To: design team. Subject: remote-controlled tracked trencher

Our orchard machinery dealers want a small trencher for fertiliser and drip lines. Growers now send a person under the branches behind a walking machine, in dust, noise and falling soil. The new machine works between the rows while its operator stands clear with a radio transmitter. Dealers repair these machines themselves, so wear parts must come off with hand tools and bearings, belts and seals must be ordinary trade sizes.

We plan 300 machines a year. This is a middle-priced product: cost matters a good deal, but a breakdown in the season costs us the dealer.

What it must do:
- Cut a trench at least 250 mm wide and 150 mm deep on level ground, in one pass.
- Stay within 3,000 mm long, 1,100 mm wide and 1,200 mm high in every position, and weigh no more than 1,000 kg, for the dealers' trailers.
- Travel at 2.5 km/h or more, turn on the spot at the row's end, and work on slopes of 15 degrees, up, down and across.
- Run at full load in 40 °C air, in dust and mud.
- Answer the radio at 50 m. Loss of signal, or the stop button on the machine, must stop the tracks and the engine and disconnect the digging tool.

What is given:
- The engine that our dealers already service: a single-cylinder water-cooled diesel, 18 kW at 2,200 rpm, 183 kg with its fittings. Its crankshaft lies across the machine, with the flywheel on the left. Its four M12 feet stand 240 mm apart across and 310 mm along. At full load it puts about 16 kW into the coolant, which must stay under 105 °C.
- Any electrical supply above the engine's own 12 V is to be 48 V nominal.

Layout, processes and suppliers are open.

The designer's answer:

**What the orchard asks in newtons**

I size the tracks for the full 1,000 kg. A 15 degree slope takes 1,000 × 9.81 × sin 15° = 2,540 N, and rolling at 8 % about 760 N: 3,300 N in all. The digging tool can use nearly all of the engine, so everything from flywheel to blades is sized for about 16.4 kW, with shocks from roots and stones.

**Two power paths from one engine**

Turning on the spot needs one track to reverse while the other drives forward. A gearbox with steering clutches can only stop a side. Two hydrostatic drives would do it, but need two controlled pumps and an oil cooler. I give each track a 48 V, 1.5 kW brushless motor with an 8:1 planetary head, a spring-applied brake and a 5:1 final gear. At 3,000 rpm the motor gives 4.8 N m; times 40, less losses, that is 175 N m at the sprocket. The slope needs 1,650 N × 0.103 m = 170 N m. Turning on the spot, with friction of 0.7, takes 0.7 × 9,810 N × 0.675 m / (4 × 0.77 m) = 1,500 N from each track, and 390 N more to roll: 195 N m, within the 500 N m peak.

The rotor stays mechanical: 16.4 kW at 48 V would be 340 A. Four XPA belts of about 6 kW each run from a 106 mm engine pulley to a 208 mm drum around a bought dry clutch. Gears of 20, 41 and 46 teeth bring the rotor to about 475 rpm and 330 N m. A hand lever slides the middle gear 34 mm out of the input pinion, so a mechanic can work on the head with the drive disconnected.

A fifth belt turns a 3 kW generator. The two fans take 0.64 kW of that, and a 20 Ah buffer pack covers climbing and turning.

**Lifting a rotor that is being driven**

If the head pivoted anywhere but on its driving shaft, each lift would change the chain's length. So the last gear shaft lies on the lift axis, inside two hollow trunnions that carry the head.

The chain is ISO 606 16B-2 on two 16-tooth sprockets, 558.8 mm apart. By my estimate a single strand would carry about 15.6 kW at this speed and the double one 26.6; with a shock factor of 1.5 we need 25, so the chain's maker must confirm these 6 % in hand before release. The pull is 330 N m / 65.1 mm = 5,070 N, and acts 65 mm outside the roller bearing. That bends the 35 mm shaft with 330 N m, or 78 MPa, and 117 with shock, at a shoulder that has room for only a 0.6 mm fillet. The shaft is therefore 42CrMo4, quenched and tempered; its fatigue strength at that notch has yet to be worked out.

**Three discs, eighteen blades**

Three 8 mm discs on a 50 mm hexagon shaft carry six bolted blades each, hardened and bent to either side. They sweep 300 mm at a radius of about 280 mm. Spherical roller bearings take the welded head's misalignment; the right one locates the shaft and the left one floats 3 mm each way.

The chain case sets the depth. Its skid runs 111 mm under the rotor's axis, so the trench is just under 170 mm deep. I flatten the case's flange by 8 mm there to gain depth.

**A head that floats on its skid**

One 50/28 cylinder lifts the head. About 140 kg at 0.5 m, with 20 kg of soil on the rotor, needs 800 N m. The rod side gives 1,348 mm² × 10 MPa × 0.113 m = 1,520 N m. Lowering is limited to 2 MPa, meant to be too little to lift the machine on level ground, so the skid sets the depth without a sensor. The ballast in front leaves little in hand: head and ram load the skid with (600 + 540) N m / 0.468 m = 2,440 N, and 8,440 N × 0.452 m / 1.52 m = 2,510 N would lift the rear. Down a 15 degree slope about 1,850 N does, so there the rear lifts at full lowering pressure; the 3 % in hand on the level rest on estimated masses, so a lower relief setting has to be worked out for both.

A full raise traps 12 MPa. A plain 4.5:1 check valve would need 2.7 MPa to open against it, more than lowering has; a 12:1 decompression poppet needs 1 MPa.

**Frame and tracks**

At 300 a year, sawn tube and laser-cut plate in a welding jig beat a pressed chassis, which needs tools. Two 50 × 60 × 4 rails lie 240 mm apart, straight under the engine's feet. The sprockets are at the rear, so driving forward pulls the ground run taut. Each 180 mm rubber track has four pairs of 150 mm ductile iron wheels and an idler with 60 mm of screw adjustment. Every wheel bearing is a 6204 behind a lip seal. The skid under each track's upper run wears, and welded on it would take a grinder to change, so two M8 screws hold it to tapped pads on the idler's guide.

**One iron case for all the gears**

Separate boxes for two tracks and a rotor would need three sets of walls and oil. One sand-cast iron case, split at the machine's middle, holds both final drives and the rotor gears. It has 1.5 degrees of draft and raised pads, so only the pads, bores, joint, screw seats and shift stops are machined. Gears are case-hardened 16MnCr5. Shims, screws and two dowels a side fix the case between the frame's 8 mm cheeks.

**Cooling under a low hood**

An upright core on the engine's 620 mm high top would reach 900 mm, through the hood's 890 mm roof. I lay the 440 × 280 mm core flat, over two 225 mm fans that blow up through it and out of 18 roof slots. At 0.62 m³/s, 16 kW warms the air by 23 K. I estimate 96 °C coolant in 40 °C air.

The hoods are 3.2 mm PC-ABS, vacuum-formed: a metre-long injection mould does not pay at this volume, and a steel hood would screen the aerial beneath it.

**Wires, hoses and stopping**

Most of the loom runs along the right, away from the belts; a clip on each of the two posts at the hoods' seam holds the control cables there. Lift hoses leave slack for the cylinder's swing.

The second key, the stop button and the receiver's failsafe all do the same: the contactor drops, the track brakes close, the fuel is cut, and an actuator opens the clutch. Each 8 N m brake holds 320 N m at its sprocket, against 130 on the slope. The engine cranks only with the clutch out.

**Building and service**

The welded frame takes its wheels, idlers and track skids first, then the complete gear case from behind, sprockets and tracks. Electrics and hydraulics follow, then engine, clutch and belts, the head, the ballast and last the hoods. Engine, generator and tension roller slide in slots to tension the belts. Blades come off with two M12 bolts each; the rotor's bearings come out from outside.

**Against the brief**

- Trench: met in size, 300 mm wide and nearly 170 deep on firm level ground; that one pass cuts and clears it is to be tested in soil. The skid leaves no more depth.
- Size: met. 982 mm wide over the axle ends, about 2,660 long, and 1,041 high with the rotor lever in its disengaged position.
- Mass: estimated at 860 kg, 60 of it the ballast that the slopes need; to be weighed.
- Speed: met, 75 rpm × 648 mm = 2.9 km/h. Turning on the spot: met on firm ground, on peak torque.
- Slopes: the pull for driving is met where rolling takes no more than 8 %, with 3 % in hand at 1,000 kg; softer ground is to be tested. Digging uphill is to be tested: at 860 kg about 550 N is left for the soil's drag, 200 N less than without the ballast. Across, the machine tips no earlier than at arctan (385 / 399) = 44 degrees if its mass lies midway, and downhill at arctan (452 / 399) = 49, so it is stable, but when it digs downhill the ram can lift its rear, which has yet to be cured. Driving uphill, it is stable by estimate, thanks to the ballast. Without it, and with the head raised, the centre of mass would be an estimated 132 mm ahead of the rear wheels and 399 high, so the machine would rock back at 18 degrees, at about 15 with 20 kg of soil, and at about 13 when it sets off uphill, clean, at the controller's full 1 m/s². Three steel plates of 20 kg are therefore bolted to the rails' front ends: (800 × 132 + 60 × 1,292 − 20 × 937) / 880 = 187 mm holds to 19 degrees, dirty and at full start. Track brakes that close while it backs down 15 degrees pull harder, with up to 2 × 320 / 0.103 = 6,200 N, and 880 × 9.81 × cos 15° × 187 / 399 = 3,900 N lifts the front even with the ballast: the brakes must be softened to under 3,900 × 0.103 / 2 = 200 N m at each sprocket, which still holds the slope's 130, and that stop then tested on a tether.
- 40 °C, dust and mud: to be tested, the heat first.
- Radio at 50 m: to be tested.
- Stopping: met in the circuit while it has 12 V, to be tested on the machine. The clutch opens only under power, in 40 / 15 = 2.7 s; should supply or relay fail, the rotor stays coupled, so a release that springs open has to be worked out. A safe run-down is missed: the rotor has no brake and coasts down. Its run-down must be timed, and a brake on the clutch's driven side must end it before anyone can reach the blades; that brake's torque, heat and room beside the clutch have to be worked out.
- Trade sizes: met for rolling bearings, belts and shaft seals, and for the chain case's joint, where liquid sealant saves a gasket made to our drawings; missed for the lift pivot's two bronze bushes, which are made to our drawings. The pivot must be turned to suit catalogue flanged bushes; their size, and with it the journals, sockets and O-rings, has to be worked out.
- Hand tools: met for blades, belts, chain, track sprockets and the skids under the tracks' upper runs; missed for the head's skid and scraper and the cutter discs, which are welded on, and for tight bearings, which need a puller. The welded parts must be bolted on instead, the discs in halves to flanges on the shaft; the joints that carry their loads, and room for the skid's screws beside the chain case's sealed face, have to be worked out. Do the dealers' pullers count as hand tools?
- Engine feet and 48 V supply: met, with M12 bolts 240 mm apart across and 310 along, and a 48 V pack.
- Lasting the season: not shown; the lives of bearings, gears, belts and chain at full load have to be worked out.
- Cost: not costed; parts and labour must be priced at 300 a year before release.

One more trade-off: rotor and generator share 18 kW, so hard digging and fast travel do not go together.

The rotor's brake, the softer track brakes, the clutch release that springs open, the lower relief setting, the catalogue bushes and the bolted skid, scraper and discs of the head are not in the model that follows yet. I do not release the model before the brakes, the clutch release and the relief setting are in; the rest must be in before the series.

design.py (build123d, millimetres) builds the pieces and their assembly, and ends with product, the parts list, where each made piece names the folder of its shop programs. Its other words: bodies: what moves as one, the first standing still; joins: how the copies of a body hold; joints: a tree, each at 0 in the pose drawn; flexible: thin and springy; stops: copies that meet at the end of a range; loops: pins that close a linkage; couples: gears, screws, belts and cables; followers: pushed along until they touch; rolls: how it runs on the floor; cables: drawn only; order: each copy with the way it comes from, and how far; show: about six seconds of the product at work; along: threaded on before the wire is fixed; digs: goes into the ground; yearly: how many are made in a year; spec: the ratings, loads, sizes and flows of such a product; drives: what moves each axis; tools: tool points with their payload; unit: two parts of one bought reducer or screw; tolerances: datums, sizes and fits that matter, by piece. Part 1 of 5:

FILE: design.py
"""Remote-controlled tracked trencher: diesel-driven rotor, one brushless motor a track.

x points to the machine's right, y forward, z up. Points in side view are (y, z); y = 0 is the sprocket axle.
Round pieces lie along their own z, and their sections are lists of (diameter, z) or (diameter, z, corner radius).
"""
import math
from contextlib import contextmanager
from functools import cache

from build123d import *


def polar(centre, radius, angle):
    return (centre[0] + radius * math.cos(math.radians(angle)), centre[1] + radius * math.sin(math.radians(angle)))


def heading(a, b):
    return math.degrees(math.atan2(b[1] - a[1], b[0] - a[0]))


def ring_of(pitch_circle, count, first=0):
    return [polar((0, 0), pitch_circle / 2, first + 360 * k / count) for k in range(count)]


def apex(a, from_a, b, from_b):
    """The point left of the line a to b that has these distances from both."""
    span = math.dist(a, b)
    return polar(a, from_a, heading(a, b) + math.degrees(math.acos((from_a**2 + span**2 - from_b**2) / (2 * from_a * span))))


# Fits and fastenings
SLIP, RUN, PRESS, EDGE, CAST_DRAFT = 0.03, 0.08, 0.06, 0.5, 1.5
EDGE_BREAK = 0.3  # on cut edges that a hand meets; where the mill or the tumbler breaks them, it is not drawn
SNUG, TIGHT = 0.012, 0.02  # bearing seats: k5 on shafts, N7 in bores
SLOPE = math.tan(math.radians(CAST_DRAFT))
PITCH = {3: 0.5, 4: 0.7, 5: 0.8, 6: 1, 8: 1.25, 10: 1.5, 12: 1.75, 16: 2, 20: 2.5, 24: 3}
PORT_PITCH, SEALING_RING = 1.5, (16.2, 20, 1.5)  # DIN 3852 oil ports have fine threads; DIN 7603 ring: bore, diameter, thickness
TAP_DRILL = {5: 4.2, 6: 5, 8: 6.8, 10: 8.5, 12: 10.2, 16: 14, 20: 17.5, 24: 21}
CLEAR = {3: 3.4, 4: 4.5, 5: 5.5, 6: 6.6, 8: 9, 10: 11, 12: 13, 16: 17.5, 20: 22}
HEXAGON = {6: (10, 4, 5.2), 8: (13, 5.3, 6.8), 10: (16, 6.4, 8.4), 12: (18, 7.5, 10.8), 16: (24, 10, 14.8), 20: (30, 12.5, 10)}  # across flats, head, nut
KEY = {22: (6, 6, 3.5), 30: (8, 7, 4), 35: (10, 8, 5), 40: (12, 8, 5)}  # DIN 6885 by shaft: width, height, depth in the shaft
BEARINGS = {"6204 NR": (20, 47, 14), "6205 NR": (25, 52, 15), "6206": (30, 62, 16), "6207": (35, 72, 17), "6208": (40, 80, 18), "NU1007": (35, 62, 14), "22207": (35, 72, 23),
            "22208": (40, 80, 23)}
SNAP_GROOVE, SNAP_THICK = 2.46, 1.12  # ISO 464: from a bearing's face to its snap ring, and the ring's thickness
SNAP_RING = SNAP_GROOVE + SNAP_THICK
END_WASHER, PINION_WASHER, END_THREAD = (50, 6), (28, 4), {8: 20, 12: 28}

# Tracks and wheels
TRACK_X, TRACK_WIDTH, TRACK_LINKS, TRACK_BELT, LUG_HIGH, HORN_HIGH, HORN_GAP = 385, 180, 41, 16, 14, 20, 28
AXLE, SPROCKET_R, SPROCKET_TEETH, SPROCKET_TIP, SPROCKET_THICK = (0, 270), 95, 9, 112, 15
IDLER, IDLER_R, TENSION_TRAVEL = (1108, 275), 90, 60
WHEEL_R, WHEEL_FIRST, WHEEL_STEP = 75, 160, 225
WHEEL_Z = LUG_HIGH + TRACK_BELT + WHEEL_R
WHEELS = [(WHEEL_FIRST + WHEEL_STEP * k, WHEEL_Z) for k in range(4)]
TRACK_PATH = [(AXLE, SPROCKET_R), (WHEELS[0], WHEEL_R), (WHEELS[-1], WHEEL_R), (IDLER, IDLER_R)]
BEARING_SPAN, WHEEL_HUB, STUD_SPAN, WHEEL_SEAT = 25, 67, 48, BEARINGS["6204 NR"][1] - TIGHT
WHEEL_SEAL, SNAP_LAND = (30, 55, 7), BEARING_SPAN - SNAP_RING  # a lip seal keeps the soil off each wheel bearing, with grease packed between them
CARRIER_HALF, CARRIER_R, CARRIER_FOOT = BEARING_SPAN + EDGE + WHEEL_SEAL[2], 34, (62, 28, 50)
WHEEL_BORE = [(WHEEL_SEAL[1], CARRIER_HALF), (WHEEL_SEAL[1], SNAP_LAND), (WHEEL_SEAT, SNAP_LAND), (WHEEL_SEAT, -SNAP_LAND), (WHEEL_SEAL[1], -SNAP_LAND), (WHEEL_SEAL[1], -CARRIER_HALF)]
SEAL_LAND = [(WHEEL_SEAL[0] - 2, 0), (WHEEL_SEAL[0], 1.5), (WHEEL_SEAL[0], 9)]
ROAD_WHEEL = [(20 + SLIP, 0), *SEAL_LAND, (50, 9, 2), (52, 22, 4), (128, 22, 4), (130, 12, 2), (2 * WHEEL_R, 12), (2 * WHEEL_R, 48), (132, 48, 2), (130, 31, 4), (52, 31, 6),
              (46, WHEEL_HUB - 1), (44, WHEEL_HUB), (20 + SLIP, WHEEL_HUB)]
IDLER_WHEEL = [(68, -CARRIER_HALF), (70, -6, 5), (148, -6, 3), (150, -12, 2), (2 * IDLER_R, -12), (2 * IDLER_R, 12), (150, 12, 2), (148, 6, 3), (70, 6, 5), (68, CARRIER_HALF), *WHEEL_BORE]
IDLER_SPACER = [(20.3, 0), *SEAL_LAND, (20.3, SEAL_LAND[-1][1])]
ROLLER_AXLE_HALF, IDLER_AXLE_HALF, FORK_IN, FORK_THICK, YOKE = 106, 58, 34, 10, (1000, 12)
SLIDER, SLIDER_R, SLIDER_REAR, TENSION_SCREW = 40, 2, 650, 240

# Frame
TUBE, TUBE_WALL, TUBE_R, DECK = 50, 4, 6, 5
RAIL_X, RAIL_HIGH, RAIL_TOP, RAIL_Y = 120, 60, 305, (135, 1400)
CROSS_Z, OUTRIGGERS, TIES = IDLER[1], (160, 610, 915), (320, 610, 915, 1370)
RAIL_SLEEVE, BEAM_SLEEVE = (20, 3.5), (16, 2.5)  # tubes that keep bolts from crushing the frame: diameter, wall
BEAM_WIDTH, BEAM_Y, BEAM_Z = 60, (96, 900), WHEEL_Z + CARRIER_FOOT[2]
GUIDE_Y, GUIDE_WALL, GUIDE_END, POSTS = (585, 940), 4.5, 15, (610, 835)
SKID_Y, SKID = 775, ([(-155, 0), (-110, 0), (-73, 25), (73, 25), (110, 0), (155, 0)], 6, 8, 50)  # underside, thickness, bend radius, width
SKID_BOLT, SKID_PAD = 135, 12  # the pads' threads keep the skid's screws clear of the idler's slider
# Plates on the rails' front ends: across, down from the rails' middle, and thickness. The idlers can be drawn out past them.
BALLAST, BALLAST_PLATES = ((-320, 320), (-120, 40), 25), 3
CHEEK_THICK, CHEEK_TOP, CHEEK_BOLTS = 8, 600, [(98, 204), (116, 240), (72, 470), (108, 474), (90, 522), (68, 500)]
# The gear case goes between the cheeks with play, which shims of 1 to 3 fill. Two dowels a side, reamed through with the case in place, take the tracks' pull off the screws.
CHEEK_SHIM, CHEEK_DOWELS, CHEEK_DOWEL, DOWEL_DEEP = 2, [(120, 274), (97, 498)], (12, 24), 15
SIDE_DECK, FRONT_DECK, SHELF = ((145, 290), (135, 1022)), ((-200, 285), (1100, 1400)), ((-145, 145), (135, 288))
TANK, TANK_Y, TANK_END, TANK_PORT, TANK_PAD = (120, 200, 280), 325, 10, 25, (260, 84, 15)  # 5 litres, flushed through its plugs after welding
TANK_PLUG = 82  # from the middle: down on the left for the drain, up on the right for the level
TANK_TOP = RAIL_TOP + TANK[1] + TANK_PAD[2]
VALVE_X, VALVE_BOLTS, FILTER_X, SUCTION_X = 20, [(sx * 45, sy * 26) for sx in (1, -1) for sy in (1, -1)], -100, 108
SUCTION_BORE, SUCTION_HOSE = 16, 24
BREATHER_X = -54  # vents the air over the oil, between filter and valve
TANK_PORTS = (FILTER_X, BREATHER_X, SUCTION_X)

# Gear case
FINAL_MODULE, FINAL_TEETH, PINION_TEETH, PLANETARY = 3, 85, 17, 8
WORK_MODULE, INPUT_TEETH, SHIFT_TEETH, CROSS_TEETH, BACKLASH = 4, 20, 41, 46, 0.2
MOTOR = polar(AXLE, FINAL_MODULE * (FINAL_TEETH + PINION_TEETH) / 2, 46.5)
INPUT, PIVOT = (10, 580), (-218, 420)
SHIFT = apex(PIVOT, WORK_MODULE * (CROSS_TEETH + SHIFT_TEETH) / 2, INPUT, WORK_MODULE * (INPUT_TEETH + SHIFT_TEETH) / 2)
CASE_ROOM = [(AXLE, 140), (MOTOR, 66), (INPUT, 60), (SHIFT, 96), (PIVOT, 106)]
CASE_WALL, CASE_SIDE, CASE_IN, CASE_HALF, CASE_FLANGE, CASE_LIP, CASE_STATIONS = 8, 20, 62, 85, (31, 13), 21, 16  # the thick sides carry the housings
SPIGOT_END, FLANGE_BACK, RAIL_STOP, SHIFT_TRAVEL, BLIND_THREAD = 70, 97, 58, 34, 15.5
# Flanged seats: centre, flange, pitch circle, screws, thread, first screw, spigot, hole for the gear's hub
SEATS = {"axle": (AXLE, 150, 128, 6, 10, 0, 100, 72), "trunnion": (PIVOT, 150, 128, 6, 10, 0, 100, 64), "quill": (INPUT, 130, 108, 4, 10, 45, 80, 56),
         "motor": (MOTOR, 140, 120, 4, 8, 0, 70, 70)}
OIL_PORTS = [(-90, 390), (-20, 160), (4, 604)]  # level, drain, and filler with breather
FINAL_FACE, WORK_FACE, GEAR_HUB, SHAFT_IN = (28, 53), (27, 56), 20, 1
AXLE_END, SPROCKET_HUB, TRUNNION_END, THRUST, QUILL_END = 342, (330, 405), 334, 296, 205
THRUST_PLAY = 0.5  # each side of the head, for the scatter of the welded cross beam's length
JOURNAL, O_RING, RING_GROOVE, GREASE_X = 75 - RUN - PRESS, (70, 3), (301, 305), 317  # the bush closes by its interference
AXLE_HOUSING = [(80 - TIGHT, SPIGOT_END), (100 - SLIP, SPIGOT_END), (100 - SLIP, CASE_HALF), (150, CASE_HALF), (150, FLANGE_BACK), (110, FLANGE_BACK), (110, 99), (107, 101, 4),
                (98, 300), (93, 302), (93, AXLE_END), (80 - TIGHT, AXLE_END), (80 - TIGHT, 312), (70, 312), (70, 295, 6), (82, 280, 6), (88, 120, 6), (70, 105, 6), (70, 88), (80 - TIGHT, 88)]
TRUNNION = [(72 - TIGHT, SPIGOT_END), (100 - SLIP, SPIGOT_END), (100 - SLIP, CASE_HALF), (150, CASE_HALF), (150, FLANGE_BACK), (110, FLANGE_BACK), (110, 99), (100, 101, 4),
            (91, THRUST - THRUST_PLAY), (JOURNAL, THRUST - THRUST_PLAY), (JOURNAL, TRUNNION_END), (62 - TIGHT, TRUNNION_END), (62 - TIGHT, 320), (54, 320), (54, 285, 6), (72, 268, 6), (78, 120, 6),
            (54, 102, 6), (54, 87), (72 - TIGHT, 87)]
# The quill's nose carries the clutch's fixed cam, which two screws keep from turning, and the release ring
QUILL_NOSE, CAM_X, CAM_D, CAM_SCREW_X, CAM_SCREWS = 76, (163, 184), 104, 173, (0, -90)
QUILL = [(62 - TIGHT, SPIGOT_END), (80 - SLIP, SPIGOT_END), (80 - SLIP, CASE_HALF), (130, CASE_HALF), (130, FLANGE_BACK), (90, FLANGE_BACK), (90, 99), (88, 101, 4), (84.5, CAM_X[0]),
         (QUILL_NOSE, CAM_X[0]), (QUILL_NOSE, QUILL_END), (62 - TIGHT, QUILL_END), (62 - TIGHT, 181), (52, 181), (52, 86), (62 - TIGHT, 86)]
HUB_OF_SPROCKET = [(40, SPROCKET_HUB[0]), (55, SPROCKET_HUB[0]), (55, 345), (80, 345), (80, TRACK_X - SPROCKET_THICK / 2), (70, TRACK_X - SPROCKET_THICK / 2),
                   (70, SPROCKET_HUB[1]), (40, SPROCKET_HUB[1])]
CHAIN_X, CHAIN_HUB, CLUTCH_HUB, CROSS_HUB = 392, (TRUNNION_END, 416), (197, 290), 6
SEAT_FILLET, HUB_FILLET = 0.6, 1.5  # at the shoulders that the chain bends: the largest that the NU1007 and the sprocket's hub clear
# Shafts: (diameter, where it begins, and any fillet there), where the last ends, and key seats (shaft, middle, length, keys). Two keys lie opposite each other, and count as one and a half:
# 79 MPa in the chain sprockets at the rotor's 330 N m, and 108 in the hardened final gear when a track slips.
HALF_SHAFT = ([(40 - SLIP, GEAR_HUB + SHAFT_IN), (40 + SNUG, 69), (50, 88), (40 + SNUG, 312), (40 - SLIP, 331)], SPROCKET_HUB[1] - SHAFT_IN, [(40, 45.5, 45, 2), (40, 373, 56, 2)])
INPUT_SHAFT = ([(30 - SLIP, WORK_FACE[0] + SHAFT_IN), (30 + SNUG, 69), (35, 86), (30 + SNUG, 181), (30 - SLIP, 198)], CLUTCH_HUB[1] - SHAFT_IN, [(30, 49, 36, 2), (30, 255, 56, 1)])
CROSS_SHAFT = ([(35 + SNUG, -86), (40 - SLIP, -69), (45, -CROSS_HUB), (35 + SNUG, 320, SEAT_FILLET), (35 - SLIP, 335)], CHAIN_HUB[1] - SHAFT_IN, [(40, -38, 56, 2), (35, 381.5, 63, 2)])
SHIFT_RAIL = ([(25 - RUN, -222), (25 + SNUG, -RAIL_STOP + 1.2), (32, -26.8), (25 - RUN, RAIL_STOP - SHIFT_TRAVEL)], 87, [])
SHIFT_PIN_X, LEVER_PIVOT, LEVER_KNEE, KNOB, LEVER_THICK, LEVER_HOLE, ROD_D, KNOB_D = -135, (-118, 650), (-34, 780), (28, 996), 8, 10.3, 10, 32
DETENT_X, DETENT_THICK, DETENT_BALL, DIMPLE = -178, 15, 10, 9  # a ball in 90 degree dimples holds the rail in and out of mesh with about 170 N
DETENT_NUT = 8  # a thin nut on the plunger's tail locks its setting

# Engine, belts and clutch
CRANK, ENGINE_BOLTS, FLYWHEEL = (820, 480), (660, 970), (360, 150, 202)
ENGINE_HALF, ENGINE_FOOT, ENGINE_TOP, STARTER, PUMP, AIR_CLEANER = 130, 20, 620, (1050, 440), (915, 545), (62, 500)
PUMP_PILOT, PUMP_SPLINE, PUMP_GEAR, PUMP_WHEEL = (82.55, 6.35), (15.9, 12.7, 9), (114, 80, 100), (38, 24, 36)  # SAE A pilot and 9-tooth spline; gears of engine and pump
# XPA belts in ISO 4183 SPA grooves: four of about 6 kW each for the rotor's 17.5 kW, and the innermost for the generator. They bear pulleys from 80 and back rollers from 120.
BELT_TOP, BELT_HIGH, GROOVE_DEEP, GROOVE_STEP, GROOVE_EDGE = 12.7, 10, 13.8, 15, 10
GENERATOR_GROOVE, *WORK_GROOVES = GROOVES = [FLYWHEEL[2] + GROOVE_EDGE + GROOVE_STEP * k for k in range(5)]
TAKE_UP, ROLLER_TAKE_UP = 15, 8  # engine, generator and roller slide this far each way, to fit and tension the belts
ENGINE_PULLEY_D, DRUM_D, GENERATOR_PULLEY_D, PULLEY_FACE = 106, 208, 106, GROOVES[-1] + GROOVE_EDGE
GENERATOR, GENERATOR_X = (1224, 470), (-184, -14)
GENERATOR_FEET = [(x, GENERATOR[0] + y) for x in (-165, -62) for y in (-90, 90)]
DRUM_IN, COVER_IN, COVER_SCREWS, COVER_RIBS, RIB_FIRST = WORK_GROOVES[0] - GROOVE_EDGE, 292, 158, 3, 90
TENSIONER, TENSIONER_D, TENSIONER_X = (510, 490), 120, (203, 213, DRUM_IN, PULLEY_FACE)
RELEASE_PIN, ACTUATOR_PIN, ACTUATOR_X, ACTUATOR_STROKE, ACTUATOR_NOSE = polar(INPUT, 140, -80), (900, 380), -265, 40, 320
# The radiator lies flat over the engine. Two fans draw air from under the hood's edges and through slots in its right side, and blow it up through the core and out of the roof
RADIATOR, RADIATOR_TOP, CORE, CORE_TUBES = (0, 719), 812, (440, 280, 50), (10, 2)  # tubes: step, thickness
CORE_TANK, CORE_RAIL, PLENUM = 30, 5, 20
RADIATOR_HALF, RADIATOR_FOOT = (CORE[0] / 2 + CORE_TANK, CORE[1] / 2 + CORE_RAIL), RADIATOR_TOP - CORE[2] - PLENUM
FAN_D, FAN_DEEP, FAN_BLADES, FAN_SIDE, FAN_SCREWS, FAN_X = 225, 70, 7, 230, 186, 116
COOLANT_BORE, COOLANT_HOSE, HOSE_BEND, SPOUT, TANK_X, SPOUT_Y = 22, 30, 95, 12, 236, 128
# The duct's two walls follow the hood's crown: heights of their side, shoulder and crest over their screws, and the screws' heights at the rear and the front
DUCT_WALL, DUCT_FLANGE, DUCT_ARCH, DUCT_SCREW_X, DUCT_Z = 2, 4, (12, 46, 82), 228, {-1: 793, 1: 774}
VENT_STEP, VENT_WIDE, INLET, INLETS, OUTLETS, OUTLET_LONG, OUTLET_BAR = 40, 30, (735, 718), (110, 160, 170, 160, 110), 9, 134, 14
COVER_ROOM = [(0, 322), (21, 322, 3), (24, 310, 5), (50, 310, 4), (54, COVER_IN)]  # cored out up into the nose, for an even wall
COVER = [*COVER_ROOM, (196, COVER_IN), (195, 304, 2), (182, 304, 2), (180, 299, 2), (70, 299, 6), (64, 317, 5), (36, 317, 2), (34, 328, 4), (0, 328)]
EXHAUST, EXHAUST_TUBE, EXHAUST_BEND, EXHAUST_MOUTH = (-87, 500, 770), (48.3, 3.2), (66, 100, 50, 84), 80  # straight, radius, angle, straight

# Trenching head: at WORK_LIFT the trench is 300 wide and 170 deep, the scraper runs on its floor, and the skid under the chain case reaches the ground and sets the depth.
# The ram lowers with 20 bar at most, too little to lift the machine on level ground, so the head rides on the skid. The rest of the lift's range serves in a hollow or down a bank.
CHAIN_PITCH, CHAIN_LINKS, CHAIN_TEETH = 25.4, 60, 16
ROTOR_SPAN = CHAIN_PITCH * (CHAIN_LINKS - CHAIN_TEETH) / 2
ROTOR, ROTOR_TURN = polar(PIVOT, ROTOR_SPAN, 181.2), 21
LIFT_RANGE, WORK_LIFT, PLATE_IN, PLATE_THICK = (-10, 45.5), 32, 336, 8
SOCKET_BOLTS = [polar((0, 0), 52, a) for a in (14.5, 90, 165.5, 194.5, 270, 345.5)]
HOUSING_BOLTS = ring_of(120, 5)
CROSS_BEAM, BEAM_TUBE, BEAM_WALL, BEAM_TILT, BEAM_BOLTS, BEAM_END = (-392, 546), 60, (6, 10), -21, [(44, 8), (-44, 8)], 10
BEAM_FOOT_BOLTS = [(y, 6) for y in (-120, -64, 64, 120)]  # they take the ram's twist on the beam, 2600 N m at most
WEAR_BOLTS, WEAR_THICK = [(-240, 340), (-286, 316), (-334, 308), (-384, 304)], 10
SOCKET = [(80, 298), (124, 298), (124, PLATE_IN), (80, PLATE_IN)]
BUSH = [(75, THRUST), (90, THRUST), (90, 298), (80 + PRESS, 298), (80 + PRESS, 333), (75, 333)]
# The rotor runs in two self-aligning roller bearings, which go in from the outside: the right one locates it, and the left one floats 3 each way
ROTOR_MOUTH, ROTOR_FLANGE, SOCKET_THREAD, ROTOR_SEAL, FLOAT = 300, 322, 20, (48, 65, 10), 3
RIGHT_BEARING, LEFT_BEARING, BORE_CLIP = CHAIN_HUB[0] - BEARINGS["22208"][2], ROTOR_MOUTH + ROTOR_SEAL[2] + FLOAT, (83.5, 2.65, 2.5)  # DIN 472, 80: groove, its width, ring
CAP_FACE, CAP_FLANGE, CAP_SCREWS, CAP_THREAD, NIPPLE_X, NIPPLE_TURN = 367, 6, ring_of(82, 4, 45), 13, 354, 252
HOUSING_OUTSIDE = [(92, PLATE_IN), (142, PLATE_IN), (142, ROTOR_FLANGE), (98, ROTOR_FLANGE), (98, ROTOR_MOUTH), (ROTOR_SEAL[1], ROTOR_MOUTH)]
CAPPED_HOUSING = [(72 + SLIP, CAP_FACE), (92, CAP_FACE), *HOUSING_OUTSIDE, (ROTOR_SEAL[1], LEFT_BEARING - FLOAT), (72 + SLIP, LEFT_BEARING - FLOAT)]
OPEN_HOUSING = [(80 - TIGHT, PLATE_IN + PLATE_THICK), (92, PLATE_IN + PLATE_THICK), *HOUSING_OUTSIDE, (ROTOR_SEAL[1], RIGHT_BEARING), (80 - TIGHT, RIGHT_BEARING)]
HOUSING_CAP = [(0, CAP_FACE - 4), (72 - SLIP, CAP_FACE - 4), (72 - SLIP, CAP_FACE), (92, CAP_FACE), (92, CAP_FACE + CAP_FLANGE), (68, CAP_FACE + CAP_FLANGE, 2), (68, 390, 4), (0, 390)]
ROTOR_HEX, ROTOR_HEX_HALF = 50, 287
CUP_SEAT, CUP_SEAT_END = 48.5, 297  # the dirt cups pass clear over the seals' running faces to their own seats
SEAL_CUP = [(CUP_SEAT - PRESS, ROTOR_HEX_HALF), (110, ROTOR_HEX_HALF), (110, 310), (102, 310), (102, CUP_SEAT_END), (CUP_SEAT - PRESS, CUP_SEAT_END)]
ROTOR_SHAFT = ([(35 + SNUG, SHAFT_IN - LEFT_BEARING - BEARINGS["22207"][2]), (48, -LEFT_BEARING), (CUP_SEAT, -CUP_SEAT_END), (57.8, -ROTOR_HEX_HALF), (CUP_SEAT, ROTOR_HEX_HALF),
                (48, CUP_SEAT_END), (40 + SNUG, RIGHT_BEARING), (35 - SLIP, CHAIN_HUB[0] - SHAFT_IN, HUB_FILLET)], CHAIN_HUB[1] - SHAFT_IN, CROSS_SHAFT[2][1:])
DISC_R, DISC_THICK, DISC_STEP, DISC_PHASE, BLADES, BLADE_BOLTS = 155, 8, 65, 15, 6, (104, 134)
BLADE_THICK, BLADE_FOOT, BLADE_WIDE, BLADE_KNEE, BLADE_SWEEP, BLADE_BEND = 6, (86, 17), 46, (226, -30), 55, (58, 30)  # bend: angle, radius
BLADE_TIP, BEVEL_ANGLE, BEVEL_LAND = [(0, -23), (0, 23), (18, 23, 30), (90, -8, 4), (80, -42, 4), (30, -23, 60)], 25, 1
CHAIN_CASE_ROOM, CHAIN_CASE_WALL, CHAIN_CASE_DEEP, CHAIN_CASE_FLANGE, DIPSTICK_Y = 82, 6, 108, (26, 12), 340
BELLY, BELLY_RUN, BOSS_HIGH, SLIPPER = 16, 130, 18, (80, 16)
# Between two of its screws the chain case's flange is cut back to a flatter arc, the sole, so that the skid lets the rotor go deeper
SOLE_CUT, CHAIN_SEAT, HEAD_SKID_THICK, HEAD_SKID_WIDE, HEAD_SKID_TAIL = 8, CHAIN_CASE_FLANGE[0] + 3, 8, 130, 205  # the tail is an angle about the sole's centre
SHROUD_HALF, SHROUD_THICK, SHROUD_CENTRE, SHROUD_R, SHROUD_ARC, SHROUD_FLAT, SHROUD_RIM = 190, 3, (-790, 388), 430, (54, 125), 215, 40
HOOP_TUBE, HOOP_FOOT, HOOP_TOP, HOOP_BENDS, FOOT_BOLTS = (32, 4), (-901, 524), polar(SHROUD_CENTRE, SHROUD_R + SHROUD_THICK + 16, 124.75), (36, 64, 10, 96), [(s * 13, t * 20) for s in (1, -1) for t in (1, -1)]
SCRAPER_HALF, SCRAPER_THICK, SCRAPER_CENTRE, SCRAPER_R, SLAT_STEP, SLAT_THICK = 110, 4, (-654, 483), 446, 85, 6
SCRAPER_TOP = apex(SHROUD_CENTRE, SHROUD_R, SCRAPER_CENTRE, SCRAPER_R + SCRAPER_THICK)  # where it meets the shroud
SCRAPER_ARC, KNEE_ARC = (heading(SCRAPER_CENTRE, SCRAPER_TOP), 213.5), (160, 100)  # the knees reach this far round the scraper and round the shroud
RAM_X, RAM_BASE, RAM_PIN, RAM_EYE, EYE_PLAY, LUG_THICK = 150, (215, 555), polar(PIVOT, 140, 67), 30, 1.5, 10

# Hoods
HOOD_WALL, HOOD_DRAFT, HOOD_HALF, HOOD_SILL, NOSE_SILL, SEAM, SEAM_GAP = 3.2, 3, 300, 597, 410, 450, 8
# y, drawn in from the full width, height of the belt line, half width and height of the shoulder, height of the crown, width of the ledge on the shoulder
FRONT_ROWS = [(430, 0, 706, 265, 825, 890, 8), (700, 2, 698, 263, 812, 878, 10), (950, 10, 672, 256, 792, 857, 8), (1080, 14, 646, 249, 774, 837, 2), (1190, 15, 684, 247, 754, 814, 0),
              (1330, 24, 640, 240, 708, 766, 0), (1400, 40, 588, 224, 664, 718, 0), (1452, 70, 526, 206, 598, 646, 0), (1482, 110, 452, 178, 506, 542, 0), (1496, 160, 340, 144, 368, 388, 0)]
REAR_ROWS = [(470, 0, 716, 260, 822, 888, 0), (320, 0, 698, 260, 824, 884, 0), (170, 0, 674, 260, 824, 878, 0), (10, 0, 712, 260, 824, 872, 0), (-85, 0, 700, 254, 818, 864, 0),
             (-150, 1, 680, 226, 772, 812, 0), (-198, 14, 660, 214, 724, 756, 0), (-230, 46, 618, 200, 672, 700, 0), (-242, 92, 530, 182, 566, 584, 0)]
# Faceted swellings and a recess, each as the corners of its right half, and its edge radius
NOSE_RIBS = ([(272, 1396, 320), (236, 1436, 320), (250, 1350, 320), (266, 1394, 544), (232, 1424, 544), (246, 1352, 566)], 12)
FLANK_STEP = ([(272, -50, 690), (256, -54, 818), (226, -54, 838), (256, 30, 690), (240, 30, 812), (216, 30, 830)], 8)
POD_LEDGES = ([(200, -216, 500), (150, -243, 500), (188, -206, 722), (146, -231, 728), (178, -170, 756), (140, -214, 748), (180, -150, 500)], 10)
TAIL_RECESS = ([(102, -257, 714), (0, -258, 696), (107, -252, 810), (102, -300, 700), (0, -300, 682), (112, -300, 810)], 8)
FLANK_HOLES, TAIL_HOLES, SPARE_HOLE = [(-98, 724), (-130, 720), (-102, 657)], [(52, 670), (82, 638)], 6  # for the brackets of other implements
PULLEY_ARCH, NOSE_VENT = ((32, 550), 156), ((1322, 510), 150, 36)
NOSE_CUT = [(SEAM - 30, 610), (690, 596, 1500), (1058, 512, 24), (1074, NOSE_SILL - 30)]
PANEL_FOOT, PANEL_LEAN, POD_R, GROMMET_HOLE, GROMMET_HIGH = (-250, 735), 34, 18, 10, 9
DIALS, KEYS, STOP_BUTTON, MODE_SWITCH, DIAL_HOLE, SWITCH_HOLE = [(-70, 104), (70, 104)], [(-52, 46), (24, 46)], (0, 104), (100, 50), 52, 22
LEVER_SLOT, EXHAUST_NOTCH = (-33, 138, 16), 50
FILLERS, FILLER_SLOT = [(0, CRANK[0] + 110), (165, CRANK[0] + 120)], (130, 110)  # openings over the fuel and radiator caps
BRACKET_X, STAY_Z, STAY_HIGH, STAY_FLANGE, STAY_Y = 290.7, 625, 80, 53, SHIFT[0] + 13
STAY_JOGGLE = (203, 231, 16)  # from, to and depth: it leaves room to lift the belts over the clutch drum
STAY_BOLTS = [(STAY_Y - 35, STAY_Z + dz) for dz in (-14, 14)]
SEAM_SCREWS, NOSE_SCREW, NOSE_X = [(SEAM - 27, 640), (SEAM + 27, 640)], (1160, 450), 286.3
POST_X, POST_ARM, POST_LIP, POST_THICK = 180, 678, 628, 6  # the seam posts rise inboard of tracks and belts, reach over the belts, and turn down to the hood screws
# A strap on each eave ties the hoods across their seam: its middle, its lean outward and forward, its size, and half the span of its screws
STRAP_AT, STRAP_LEAN, STRAP, STRAP_SCREW = (232, SEAM, 851.1), (33, 1.5), (112, 36, 2), 40
WELL_NUT = (12.7, 16, 1.5, 13)  # body, flange, the flange's thickness, length under it

# Electrics
BOX, BOX_AT, BOARD, BOARD_X, BOARD_HOLES = (240, 140, 62), (0, 201), (150, 110, 1.6), -28, [(sx * 70, sy * 50) for sx in (1, -1) for sy in (1, -1)]
PLUG_X, GLAND_X, PLUG_Y, RADIO_PLUG = *([step * (k - 3.5) for k in range(8)] for step in (18.5, 19)), 38, (66, -22)
# Units on the decks: middle (x, y), size, spacing of their four screws
CONTROLLER, BREAKER, PACK, CONTACTOR = ((215, 295), (120, 170, 60), (96, 190)), ((215, 517), (80, 36, 34), (96, 18)), ((222, 706), (130, 290, 190), (100, 312)), ((215, 915), (60, 44, 62), (80, 64))
BATTERY_FUSE, CLIPS = ((40, 1140), (60, 30, 28), (76, 14)), {5: 380, 12: 570}  # clips on the seam posts: bore, height
GENERATOR_FUSE, PRECHARGE = ((192, 1120), *BATTERY_FUSE[1:]), ((215, 995), (60, 24, 20), (76, 14))
PACK_SHIELD = (147, (565, 847), 195, 3)  # between the engine and the buffer pack: x, from and to, height, thickness
STUD_OFFSET, BATTERY_POST = 20, (95, -60)
BATTERY, BATTERY_AT, CLAMP_X, CLAMP_SPAN = (242, 175, 190), (125, 1280), 165, 212


# ---------------------------------------------------------------- sketches

def rounded(points, closed=True, edge=0.0):
    """Lines through points (x, y) or (x, y, corner radius); edge breaks the square corners that are left."""
    spots, ends = [Vector(*p[:2]) for p in points], []
    sense = sum(a.cross(b).Z for a, b in zip(spots, spots[1:] + spots[:1]))
    for k, corner in enumerate(spots):
        if not closed and k in (0, len(spots) - 1):
            ends.append([corner])
            continue
        back, on = (spots[k - 1] - corner).normalized(), (spots[(k + 1) % len(spots)] - corner).normalized()
        half = math.radians(back.get_angle(on)) / 2
        if len(points[k]) > 2:
            r = points[k][2]
            ends.append([corner + back * (r / math.tan(half)), corner + (back + on).normalized() * (r / math.sin(half) - r), corner + on * (r / math.tan(half))])
        elif edge and corner.X and abs(back.dot(on)) < 1e-6 and on.cross(back).Z * sense > 0:
            ends.append([corner + back * edge, corner + on * edge])
        else:
            ends.append([corner])
    edges = []
    for k, here in enumerate(ends):
        edges += [Edge.make_three_point_arc(*here)] if len(here) == 3 else [Edge.make_line(*here)] if len(here) == 2 else []
        if (closed or k < len(ends) - 1) and (here[-1] - ends[(k + 1) % len(ends)][0]).length > 1e-6:
            edges.append(Edge.make_line(here[-1], ends[(k + 1) % len(ends)][0]))
    return edges


def flat(edges):
    face = Face(Wire(edges))
    return face if face.normal_at().Z > 0 else -face


def outline(points):
    return flat(rounded(points))


def half_section(profile, edge=EDGE):
    return Plane.XZ * flat(rounded([(p[0] / 2, *p[1:]) for p in profile], edge=edge))


def stepped(steps, end):
    """The section of a solid shaft from its steps."""
    stops = [step[1] for step in steps[1:]] + [end]
    side = [p for step, to in zip(steps, stops) for p in (step, (step[0], to))]
    for k in range(1, len(side) - 1, 2):
        if abs(side[k][0] - side[k + 1][0]) < 2 * EDGE:  # a seat's lead-in
            small, way = (k, -1) if side[k][0] < side[k + 1][0] else (k + 1, 1)
            side[small] = (side[small][0], side[small][1] + way * EDGE)
    return [(0, steps[0][1]), *side, (0, end)]


def loop(wheels, grow=0.0):
    """Arcs and straights of a band laid anticlockwise round wheels (centre, radius); a negative radius presses on its back."""
    wheels = [(c, r + grow) for c, r in wheels]
    leave = [heading(a, b) - math.degrees(math.acos((ra - rb) / math.dist(a, b))) for (a, ra), (b, rb) in zip(wheels, wheels[1:] + wheels[:1])]
    edges = []
    for k, (centre, r) in enumerate(wheels):
        wrap = (leave[k] - leave[k - 1]) % 360 - (360 if r < 0 else 0)
        edges.append(Edge.make_three_point_arc(*(polar(centre, r, leave[k - 1] + wrap * f) for f in (0, 0.5, 1))))
        edges.append(Edge.make_line(polar(centre, r, leave[k]), polar(*wheels[(k + 1) % len(wheels)], leave[k])))
    return edges


def stations(edges, count, start=0.0):
    """Evenly spaced places along a loop, with x along it."""
    total, places = sum(e.length for e in edges), []
    for k in range(count):
        s, i = (start + total * k / count) % total, 0
        while s > edges[i].length:
            s, i = s - edges[i].length, i + 1
        places.append(Plane(edges[i] @ (s / edges[i].length), x_dir=edges[i] % (s / edges[i].length), z_dir=(0, 0, 1)).location)
    return places


def folded(path, thick, radius):
    """The side view of a bent strip whose underside follows path."""
    spots = [Vector(*p) for p in path]
    ways = [(b - a).normalized() for a, b in zip(spots, spots[1:])]
    ups = [Vector(-w.Y, w.X) for w in ways]
    under, over = [path[0]], [tuple(spots[0] + ups[0] * thick)[:2]]
    for k, spot in enumerate(spots[1:-1]):
        rises = ways[k].cross(ways[k + 1]).Z > 0
        top = spot + (ups[k] + ups[k + 1]) * (thick / (1 + ups[k].dot(ups[k + 1])))
        under.append((spot.X, spot.Y, radius + thick * rises))
        over.append((top.X, top.Y, radius + thick * (not rises)))
    return outline([*under, path[-1], tuple(spots[-1] + ups[-1] * thick)[:2], *over[::-1]])


def arc_of(centre, radius, a, b):
    return Edge.make_three_point_arc(*(polar(centre, radius, t) for t in (a, (a + b) / 2, b)))


def joined(*parts):
    """A face through edges and points, with straight lines between them."""
    ends = [(p @ 0, p @ 1) if isinstance(p, Edge) else (Vector(*p),) * 2 for p in parts]
    lines = [Edge.make_line(a[1], b[0]) for a, b in zip(ends, ends[1:] + ends[:1]) if (a[1] - b[0]).length > 1e-6]
    return flat([p for p in parts if isinstance(p, Edge)] + lines)


def box_section(w, h, wall=TUBE_WALL, r=TUBE_R):
    with BuildSketch() as sketch:
        RectangleRounded(w, h, r)
        RectangleRounded(w - 2 * wall, h - 2 * wall, r - wall, mode=Mode.SUBTRACT)
    return sketch.sketch


def teeth_of(module, teeth):
    """Involute teeth of 20 degrees, the first on +x."""
    pitch = module * teeth / 2
    base, tip, root = pitch * math.cos(math.radians(20)), pitch + module, pitch - 1.25 * module
    involute = lambda r: math.sqrt(max((r / base) ** 2 - 1, 0)) - math.acos(min(base / r, 1))
    half = lambda r: math.degrees((math.pi * module / 2 - BACKLASH) / (2 * pitch) + involute(pitch) - involute(r))
    undercut = base - root > 0.4 * module
    low, edges = base if undercut else root, []
    radii = [low + (tip - low) * (k / 5) ** 1.5 for k in range(6)]
    for k in range(teeth):
        middle, after = 360 * k / teeth, 360 * (k + 1) / teeth
        rise, fall = ([polar((0, 0), r, middle + side * half(r)) for r in radii] for side in (-1, 1))
        edges += [Edge.make_spline(rise), arc_of((0, 0), tip, middle - half(tip), middle + half(tip)), Edge.make_spline(fall[::-1])]
        gap = (middle + half(low), after - half(low))
        if undercut:
            edges += [Edge.make_bezier(polar((0, 0), low, a), polar((0, 0), root, a), polar((0, 0), root, sum(gap) / 2)) for a in gap]
        else:
            edges.append(arc_of((0, 0), root, *gap))
    return flat(edges)


def keyway_reach(shaft):
    return shaft / 2 + KEY[shaft][1] - KEY[shaft][2] + 0.3


def keyway(shaft, keys=1):
    """DIN 6885 keyway of a hub, on +x, or two opposite each other."""
    return rectangle((-keyway_reach(shaft) * (keys - 1), keyway_reach(shaft)), (-KEY[shaft][0] / 2, KEY[shaft][0] / 2))


def key_seat(shaft, middle, length):
    """The floor of a key's pocket, facing +x."""
    with BuildSketch(Plane.YZ.offset(shaft / 2 - KEY[shaft][2])) as sketch:
        with Locations((0, middle)):
            SlotOverall(length, KEY[shaft][0], rotation=90)
    return sketch.sketch


def drill_depth(size, depth):
    return depth + 1.7 * PITCH[size]


def tapped(size, depth):
    """The room of a blind tapped hole, from z = 0 down."""
    core, deep = TAP_DRILL[size], drill_depth(size, depth)
    return Solid.revolve(half_section([(0, 0), (size, 0), (size, -depth), (core, -depth), (core, -deep), (0, -deep - 0.18 * core)], 0), 360, Axis.Z)


def reamed(size, depth):
    """The room of a blind reamed hole, from z = 0 down."""
    core = size - 0.2
    return Solid.revolve(half_section([(0, 0), (size, 0), (size, -depth - 2), (core, -depth - 2), (core, -depth - 3), (0, -depth - 3 - 0.18 * core)], 0), 360, Axis.Z)


def facing(z, way):
    return Plane((0, 0, z), x_dir=(1, 0, 0), z_dir=(0, 0, way))


def face_at(part, z):
    return part.faces().filter_by(Plane.XY).filter_by_position(Axis.Z, z - 0.01, z + 0.01)[0]


def lifted(face, z):
    return Pos(0, 0, z) * face


def vee(outer, z):
    """An SPA groove, as points of a section: 34 degrees on small pulleys and 38 on large ones."""
    root = BELT_TOP / 2 - GROOVE_DEEP * math.tan(math.radians(17 if outer < 124 else 19))
    return [(outer, z - BELT_TOP / 2), (outer - 2 * GROOVE_DEEP, z - root), (outer - 2 * GROOVE_DEEP, z + root), (outer, z + BELT_TOP / 2)]


def turned(profile, edge=EDGE):
    with BuildPart() as part:
        revolve(half_section(profile, edge), Axis.Z)
    return part.part


def sawn(section, length):
    with BuildPart() as part:
        extrude(section, length)
    return part.part


def plate(face, thick, *holes):
    """A flat piece; holes: (diameter, points)."""
    with BuildPart() as part:
        extrude(face, thick)
        for d, points in holes:
            with Locations(*points):
                Hole(d / 2)
    return part.part


def rectangle(xs, ys, r=0):
    return outline([(x, y, r)[: 3 if r else 2] for x, y in ((xs[0], ys[0]), (xs[1], ys[0]), (xs[1], ys[1]), (xs[0], ys[1]))])


def disc(d, centre=(0, 0)):
    return Pos(*centre) * Face(Wire.make_circle(d / 2))


def slot(centre, length, width, angle=0):
    return flat(loop([(polar(centre, side * (length - width) / 2, angle), width / 2) for side in (1, -1)]))


def ring(bore, d, start, end, edge=0.0):
    return turned([(bore, start), (d, start), (d, end), (bore, end)], edge)


def about(centre, points):
    return [(centre[0] + x, centre[1] + y) for x, y in points]


def corners(span):
    return [(sx * span[0] / 2, sy * span[1] / 2) for sx in (1, -1) for sy in (1, -1)]


def shaft(steps, end, seats, threads=(12, 12), stock=None):
    """A stepped shaft with key seats on +x and -x, and a tapped hole in each end."""
    with BuildPart() as part:
        revolve(half_section(stepped(steps, end)), Axis.Z)
        if stock:
            extrude(stock, 2 * end, both=True, mode=Mode.INTERSECT)
        for *seat, keys in seats:
            for k in range(keys):
                extrude(Rot(0, 0, 180 * k) * key_seat(*seat), 10, mode=Mode.SUBTRACT)
        for size, z, way in zip(threads, (steps[0][1], end), (-1, 1)):
            if size:
                with Locations(facing(z, way)):
                    add(tapped(size, END_THREAD[size]), mode=Mode.SUBTRACT)
    return part.part


# ---------------------------------------------------------------- frame

@cache
def make_frame_rail():
    with BuildPart() as part:
        extrude(box_section(TUBE, RAIL_HIGH), RAIL_Y[1] - RAIL_Y[0])
        chamfer(part.faces().filter_by(Plane.XY).edges(), EDGE_BREAK)
        with Locations(*[Plane((0, 0, y - RAIL_Y[0]), z_dir=(0, 1, 0)) for y in ENGINE_BOLTS]):
            Hole(RAIL_SLEEVE[0] / 2)
    return part.part


def tube_section(d, wall):
    return Face(Wire.make_circle(d / 2), [Wire.make_circle(d / 2 - wall)])


@cache
def make_rail_sleeve():
    return sawn(tube_section(*RAIL_SLEEVE), RAIL_HIGH)


@cache
def make_beam_sleeve():
    return sawn(tube_section(*BEAM_SLEEVE), TUBE)


@cache
def make_frame_tie():
    return sawn(box_section(TUBE, TUBE), 2 * RAIL_X - TUBE)


@cache
def make_outrigger():
    return sawn(box_section(TUBE, TUBE), TRACK_X - RAIL_X - TUBE)


@cache
def make_rear_post():
    return sawn(box_section(TUBE, TUBE), CROSS_Z + TUBE / 2 - BEAM_Z - TUBE)


@cache
def make_guide_post():
    return sawn(box_section(TUBE, TUBE), CROSS_Z - TUBE / 2 - BEAM_Z - TUBE)


@cache
def make_tube_cap():
    return plate(rectangle((-23, 23), (-23, 23), 4), DECK)


STUDS = [y + side * STUD_SPAN for y, _ in WHEELS for side in (-1, 1)]


@cache
def make_track_beam():
    with BuildPart() as part:
        extrude(box_section(BEAM_WIDTH, TUBE), BEAM_Y[1] - BEAM_Y[0])
        with Locations(*[Plane((0, 0, y - BEAM_Y[0]), z_dir=(0, 1, 0)) for y in STUDS]):
            Hole(BEAM_SLEEVE[0] / 2)
    return part.part


@cache
def make_idler_guide():
    return sawn(box_section(TUBE, TUBE, GUIDE_WALL), GUIDE_Y[1] - GUIDE_Y[0])


@cache
def make_guide_end():
    return plate(rectangle((-23, 23), (-23, 23), 4), GUIDE_END, (16, [(0, 0)]))


@cache
def make_rail_end():
    """Closes a rail in front, and takes a bolt of the ballast."""
    return plate(rectangle((-23, 23), (-28, 28), 4), GUIDE_END, (16, [(0, 0)]))


@cache
def make_ballast_plate():
    with BuildPart() as part:
        add(plate(rectangle(*BALLAST[:2], 20), BALLAST[2], (CLEAR[16], [(-RAIL_X, 0), (RAIL_X, 0)])))
        chamfer(part.faces().filter_by(Plane.XY).edges(), EDGE_BREAK)
    return part.part


@cache
def make_skid_pad():
    return plate(rectangle((-19, 19), (-20, 20)), SKID_PAD, (8, [(0, 0)]))


@cache
def make_track_skid():
    with BuildPart() as part:
        extrude(Plane.XZ * folded(*SKID[:3]), SKID[3] / 2, both=True)
        with Locations((-SKID_BOLT, 0), (SKID_BOLT, 0)):
            Hole(CLEAR[8] / 2)
    return part.part


@cache
def make_cheek_plate():
    """Reaches round the travel motor to the gear case."""
    face = outline([(80, 184, 10), (160, 184, 20), (260, 245, 10), (260, CHEEK_TOP), (140, CHEEK_TOP), (50, 512, 12), (50, 456, 8), (152, 456, 30), (184, 420, 30),
                    (184, 340, 30), (150, RAIL_TOP, 20), (80, RAIL_TOP, 10)])
    return plate(face, CHEEK_THICK, (CLEAR[10], CHEEK_BOLTS), (CHEEK_DOWEL[0], CHEEK_DOWELS), (40.3, [RAM_BASE]))


def cheek_shim(bolts, dowel, rim):
    return plate(flat(loop([(p, 14) for p in rim])), CHEEK_SHIM, (CLEAR[10], bolts), (CLEAR[12], [dowel]))


@cache
def make_lower_shim():
    return cheek_shim(CHEEK_BOLTS[:2], CHEEK_DOWELS[0], CHEEK_BOLTS[:2] + CHEEK_DOWELS[:1])


@cache
def make_upper_shim():
    return cheek_shim(CHEEK_BOLTS[2:], CHEEK_DOWELS[1], CHEEK_BOLTS[2:])


CHEEK_OUT = CASE_HALF + CHEEK_SHIM + CHEEK_THICK
ANCHOR_PIN = ([(40, -CHEEK_OUT - 8), (25 - RUN, RAM_X - RAM_EYE / 2 - EYE_PLAY)], RAM_X + RAM_EYE / 2 + EYE_PLAY, [])


@cache
def make_anchor_pin():
    return shaft(*ANCHOR_PIN, threads=(0, 12))


SIDE_DECK_SCREWS = [p for middle, _, span in (CONTROLLER, BREAKER, PACK, CONTACTOR, PRECHARGE) for p in about(middle, corners(span))]
CLAMP_BOLTS = about((CLAMP_X, BATTERY_AT[1]), [(0, -CLAMP_SPAN / 2), (0, CLAMP_SPAN / 2)])
FUSE_SCREWS = [p for middle, _, span in (BATTERY_FUSE, GENERATOR_FUSE) for p in about(middle, corners(span))]
BOX_SCREWS = about(BOX_AT, corners((BOX[0] + 24, 100)))


@cache
def make_side_deck():
    return plate(rectangle(*SIDE_DECK, 8), DECK, (5, SIDE_DECK_SCREWS))


@cache
def make_pack_shield():
    _, (rear, front), high, thick = PACK_SHIELD
    return plate(outline([(rear, 0), (front, 0), (front, high, 12), (rear, high, 12)]), thick)


@cache
def make_front_deck():
    (x0, x1), (y0, y1) = FRONT_DECK
    face = outline([(x0, y0, 8), (x1, y0, 8), (x1, y1 - 70, 30), (x1 - 24, y1, 8), (x0, y1, 8)])
    slots = [slot(p, CLEAR[8] + 2 * TAKE_UP, CLEAR[8], 90).outer_wire() for p in GENERATOR_FEET]
    return plate(Face(face.outer_wire(), slots), DECK, (6, CLAMP_BOLTS), (5, FUSE_SCREWS))


@cache
def make_shelf():
    return plate(rectangle(*SHELF, 8), DECK, (5, BOX_SCREWS))

@cache
def make_tank_shell():
    with BuildPart() as part:
        extrude(box_section(TANK[0], TANK[1]), TANK[2] / 2, both=True)
        with Locations(*[Plane((0, TANK[1] / 2, x), z_dir=(0, 1, 0)) for x in TANK_PORTS]):
            Hole(TANK_PORT / 2, TUBE_WALL + 1)
    return part.part


@cache
def make_tank_end():
    return plate(rectangle((2 - TANK[0] / 2, TANK[0] / 2 - 2), (2 - TANK[1] / 2, TANK[1] / 2 - 2), 4), TANK_END, (16, [(0, TANK_PLUG)]))


@cache
def make_tank_pad():
    return plate(rectangle((-TANK_PAD[0] / 2, TANK_PAD[0] / 2), (-TANK_PAD[1] / 2, TANK_PAD[1] / 2), 8), TANK_PAD[2],
                 (8, about((VALVE_X, 0), VALVE_BOLTS)), (16, [(BREATHER_X, 0)]), (24, [(FILTER_X, 0), (SUCTION_X, 0)]))


# Hood brackets: underside, thickness, bend radius, width
SEAM_POST = ([(RAIL_X - 20, 0), (POST_X, 0), (POST_X, POST_ARM - RAIL_TOP), *[(BRACKET_X - POST_THICK, z - RAIL_TOP) for z in (POST_ARM, POST_LIP)]], POST_THICK, 14, 80)
NOSE_POST = ([(180, 0), (NOSE_X, 0), (NOSE_X, NOSE_SCREW[1] + 20 - RAIL_TOP - DECK)], 6, 8, 40)
HOOD_STAY = ([(CASE_HALF, STAY_FLANGE), (CASE_HALF, 0), (STAY_JOGGLE[0], 0), STAY_JOGGLE[1:], (BRACKET_X, STAY_JOGGLE[2]), (BRACKET_X, STAY_FLANGE)], 6, 6, STAY_HIGH)
POST_THREADS = [(6, (BRACKET_X, y - SEAM, z - RAIL_TOP)) for y, z in SEAM_SCREWS] + [(5, (POST_X, 0, z - RAIL_TOP)) for z in CLIPS.values()]


def bracket(strip, *holes):
    """A bent strip along x that rises in z; holes: (diameter, point, direction)."""
    with BuildPart() as part:
        extrude(Plane.XZ * folded(*strip[:3]), strip[3] / 2, both=True)
        for d, point, way in holes:
            with Locations(Plane(point, z_dir=way)):
                Hole(d / 2, strip[1] + 1)
    return part.part


@cache
def make_seam_post():
    return bracket(SEAM_POST, *[(size, point, (1, 0, 0)) for size, point in POST_THREADS])


@cache
def make_nose_post():
    return bracket(NOSE_POST, (6, (NOSE_X, 0, NOSE_SCREW[1] - RAIL_TOP - DECK), (1, 0, 0)))


@cache
def make_hood_stay():
    """Carries the rear hood and, on the left, the lever."""
    back = STAY_Y - STAY_BOLTS[0][0]
    return bracket(HOOD_STAY, (6, (BRACKET_X, 0, back), (1, 0, 0)), *[(CLEAR[10], (CASE_HALF, z - STAY_Z, back), (-1, 0, 0)) for _, z in STAY_BOLTS],
                   *[(LEVER_HOLE, (-LEVER_PIVOT[0], side * (LEVER_PIVOT[1] - STAY_Z), 0), (0, 0, -1)) for side in (1, -1)])


@cache
def make_detent_plate():
    """Hangs from the left stay, in front of the shift rail."""
    return plate(rectangle((-17, 17), (-18, STAY_Z - SHIFT[1]), 8), DETENT_THICK, (16, [(0, 0)]))


@cache
def make_tensioner_bracket():
    """The roller's axle slides up and down in its slot."""
    y, z, foot = *TENSIONER, CROSS_Z + TUBE / 2
    with BuildPart() as part:
        extrude(outline([(OUTRIGGERS[1] - 22, foot), (OUTRIGGERS[1] + 22, foot), (OUTRIGGERS[1] + 10, foot + 70, 40), (y + 32, z + 36, 20), (y - 32, z + 36, 20), (y - 32, z - 40, 30)]),
                TENSIONER_X[1] - TENSIONER_X[0])
        with BuildSketch():
            with Locations((y, z + 30)):
                SlotCenterToCenter(2 * (30 + ROLLER_TAKE_UP), CLEAR[16], rotation=90)
        extrude(amount=TENSIONER_X[1], mode=Mode.SUBTRACT)
    return part.part


@cache
def make_actuator_lug():
    y, z, foot = *ACTUATOR_PIN, CROSS_Z + TUBE / 2
    return plate(outline([(OUTRIGGERS[2] - 20, foot), (OUTRIGGERS[2] + 20, foot), (y + 15, z + 15, 14), (y - 15, z + 15, 14), (y - 15, z - 28, 30)]), 8,
                 (10, [ACTUATOR_PIN]))


@cache
def make_battery_tray():
    x, y = BATTERY[0] / 2 + 0.3, BATTERY[1] / 2 + 0.3
    return plate(Face(rectangle((-x - 9, x + 9), (-y - 9, y + 9), 12).outer_wire(), [rectangle((-x, x), (-y, y), 3).outer_wire()]), 8)


@cache
def make_battery_clamp():
    return plate(rectangle((-15, 15), (-CLAMP_SPAN / 2 - 15, CLAMP_SPAN / 2 + 15), 8), DECK, (CLEAR[6], [(0, -CLAMP_SPAN / 2), (0, CLAMP_SPAN / 2)]))


# ---------------------------------------------------------------- running gear

@cache
def make_road_wheel():
    return turned(ROAD_WHEEL)


@cache
def make_idler_wheel():
    return turned(IDLER_WHEEL)


def wheel_axle(half):
    """Seats for two 6204 bearings, and M20 x 1.5 at both ends."""
    shoulder = BEARING_SPAN - BEARINGS["6204 NR"][2]
    return [(20, -half), (20 + SNUG, 1 - BEARING_SPAN), (25, -shoulder), (20 + SNUG, shoulder), (20, BEARING_SPAN - 1)], half, []


@cache
def make_roller_axle():
    return shaft(*wheel_axle(ROLLER_AXLE_HALF), threads=())


@cache
def make_idler_axle():
    return shaft(*wheel_axle(IDLER_AXLE_HALF), threads=())


@cache
def make_idler_spacer():
    return turned(IDLER_SPACER)


def carrier_casting(stock=0):
    """A pillow block hung under the beam, drawn along z from its middle."""
    half, neck, top = CARRIER_FOOT
    eye = [(CARRIER_R, 0), (CARRIER_R, neck, 6), (half, neck, 4), (half, top + stock), (-half, top + stock), (-half, neck, 4), (-CARRIER_R, neck, 6), (-CARRIER_R, 0)]
    with BuildPart() as part:
        extrude(flat([*rounded(eye, closed=False), arc_of((0, 0), CARRIER_R, 180, 360)]), CARRIER_HALF + stock, taper=CAST_DRAFT)
        mirror(about=Plane.XY)
    return part.part


@cache
def make_roller_carrier():
    half, neck, top = CARRIER_FOOT
    with BuildPart() as part:
        add(carrier_casting(3))
        with Locations((0, top, 0)):
            Box(3 * half, 2 * top, 2 * CARRIER_HALF, align=(Align.CENTER, Align.MAX, Align.CENTER), mode=Mode.INTERSECT)
        revolve(half_section([(0, CARRIER_HALF), *WHEEL_BORE, (0, -CARRIER_HALF)], 0), Axis.Z, mode=Mode.SUBTRACT)
        with Locations(*[Plane((side * STUD_SPAN, top, 0), z_dir=(0, 1, 0)) for side in (1, -1)]):
            Hole(5, top)
    return part.part


@cache
def make_idler_slider():
    return sawn(rectangle((-SLIDER / 2, SLIDER / 2), (-SLIDER / 2, SLIDER / 2), SLIDER_R), YOKE[0] - SLIDER_REAR)


@cache
def make_idler_yoke():
    return plate(rectangle((-FORK_IN, FORK_IN), (-30, 30)), YOKE[1])


@cache
def make_idler_fork():
    """The slot opens forward, so the track's pull seats the axle."""
    rear = YOKE[0] - IDLER[0]
    rim = rounded([(32, -10.2), (32, -24, 6), (rear, -36, 6), (rear, 36, 6), (32, 24, 6), (32, 10.2)], closed=False)
    return plate(joined(*rim, arc_of((0, 0), 10.2, 90, 270)) - rectangle((rear + 22, -28), (-15, 15), 6), FORK_THICK)


@cache
def make_sprocket_hub():
    with BuildPart() as part:
        revolve(half_section(HUB_OF_SPROCKET), Axis.Z)
        extrude(keyway(40, 2), SPROCKET_HUB[1], mode=Mode.SUBTRACT)
    return part.part


@cache
def make_sprocket_wheel():
    step, edges = 360 / SPROCKET_TEETH, []
    for k in range(SPROCKET_TEETH):
        tooth = [polar((0, 0), SPROCKET_R, k * step - 9), (*polar((0, 0), SPROCKET_TIP, k * step - 3.6), 5), (*polar((0, 0), SPROCKET_TIP, k * step + 3.6), 5),
                 polar((0, 0), SPROCKET_R, k * step + 9)]
        edges += [*rounded(tooth, closed=False), arc_of((0, 0), SPROCKET_R, k * step + 9, (k + 1) * step - 9)]
    return plate(flat(edges), SPROCKET_THICK, (70.3, [(0, 0)]))


# ---------------------------------------------------------------- gear case

CASE_RIM = [tuple(place.position)[:2] for place in stations(loop(CASE_ROOM, CASE_LIP), CASE_STATIONS, 40)]
CASE_DOWELS = CASE_RIM[3::8]
CASE_SCREWS = [p for p in CASE_RIM if p not in CASE_DOWELS]


def seats_of(hand):
    return [seat for name, seat in SEATS.items() if hand < 0 or name != "quill"]


def seat_screws(seat):
    return about(seat[0], ring_of(seat[2], seat[3], seat[5]))


def case_pads(hand):
    """Centre and radius of each raised pad on the outside."""
    return ([(seat[0], seat[1] / 2 + 1) for seat in seats_of(hand)] + [(SHIFT, 26)] + [(p, 14) for p in CHEEK_BOLTS + CHEEK_DOWELS + STAY_BOLTS[:1]] + [(STAY_BOLTS[1], 12)]
            + [(p, 18) for p in OIL_PORTS if hand > 0])


def case_room(hand, stock=0):
    """The inside of half the gear case, with the boss that stops the shift rail."""
    with BuildPart() as part:
        extrude(lifted(flat(loop(CASE_ROOM, stock * SLOPE)), -stock), CASE_IN + stock, taper=CAST_DRAFT)
        fillet(part.edges().group_by(Axis.Z)[-1], 4)
        extrude(lifted(disc(46, SHIFT), CASE_IN + 1), CASE_IN + 1 - RAIL_STOP + stock, dir=(0, 0, -1), taper=CAST_DRAFT, mode=Mode.SUBTRACT)
        if hand < 0:
            mirror(about=Plane.XY, mode=Mode.REPLACE)
    return part.part


def case_casting(hand, stock=0):
    """Half of the gear case as cast, open toward z = 0, with stock on the joint and the pads."""
    with BuildPart() as part:
        extrude(lifted(flat(loop(CASE_ROOM, CASE_WALL + stock * SLOPE)), -stock), CASE_IN + CASE_SIDE + stock, taper=CAST_DRAFT)
        fillet(part.edges().group_by(Axis.Z)[-1], 6)
        extrude(lifted(flat(loop(CASE_ROOM, CASE_FLANGE[0] + stock * SLOPE)), -stock), CASE_FLANGE[1] + stock, taper=CAST_DRAFT)
        fillet(face_at(part, CASE_FLANGE[1]).inner_wires()[0].edges(), 3)
        fillet(face_at(part, CASE_FLANGE[1]).outer_wire().edges(), 1.5)
        for centre, r in case_pads(hand):
            extrude(lifted(disc(2 * r, centre), CASE_IN), CASE_HALF - CASE_IN + stock, taper=CAST_DRAFT)
        if hand < 0:
            mirror(about=Plane.XY, mode=Mode.REPLACE)
        add(case_room(hand, stock), mode=Mode.SUBTRACT)
    return part.part
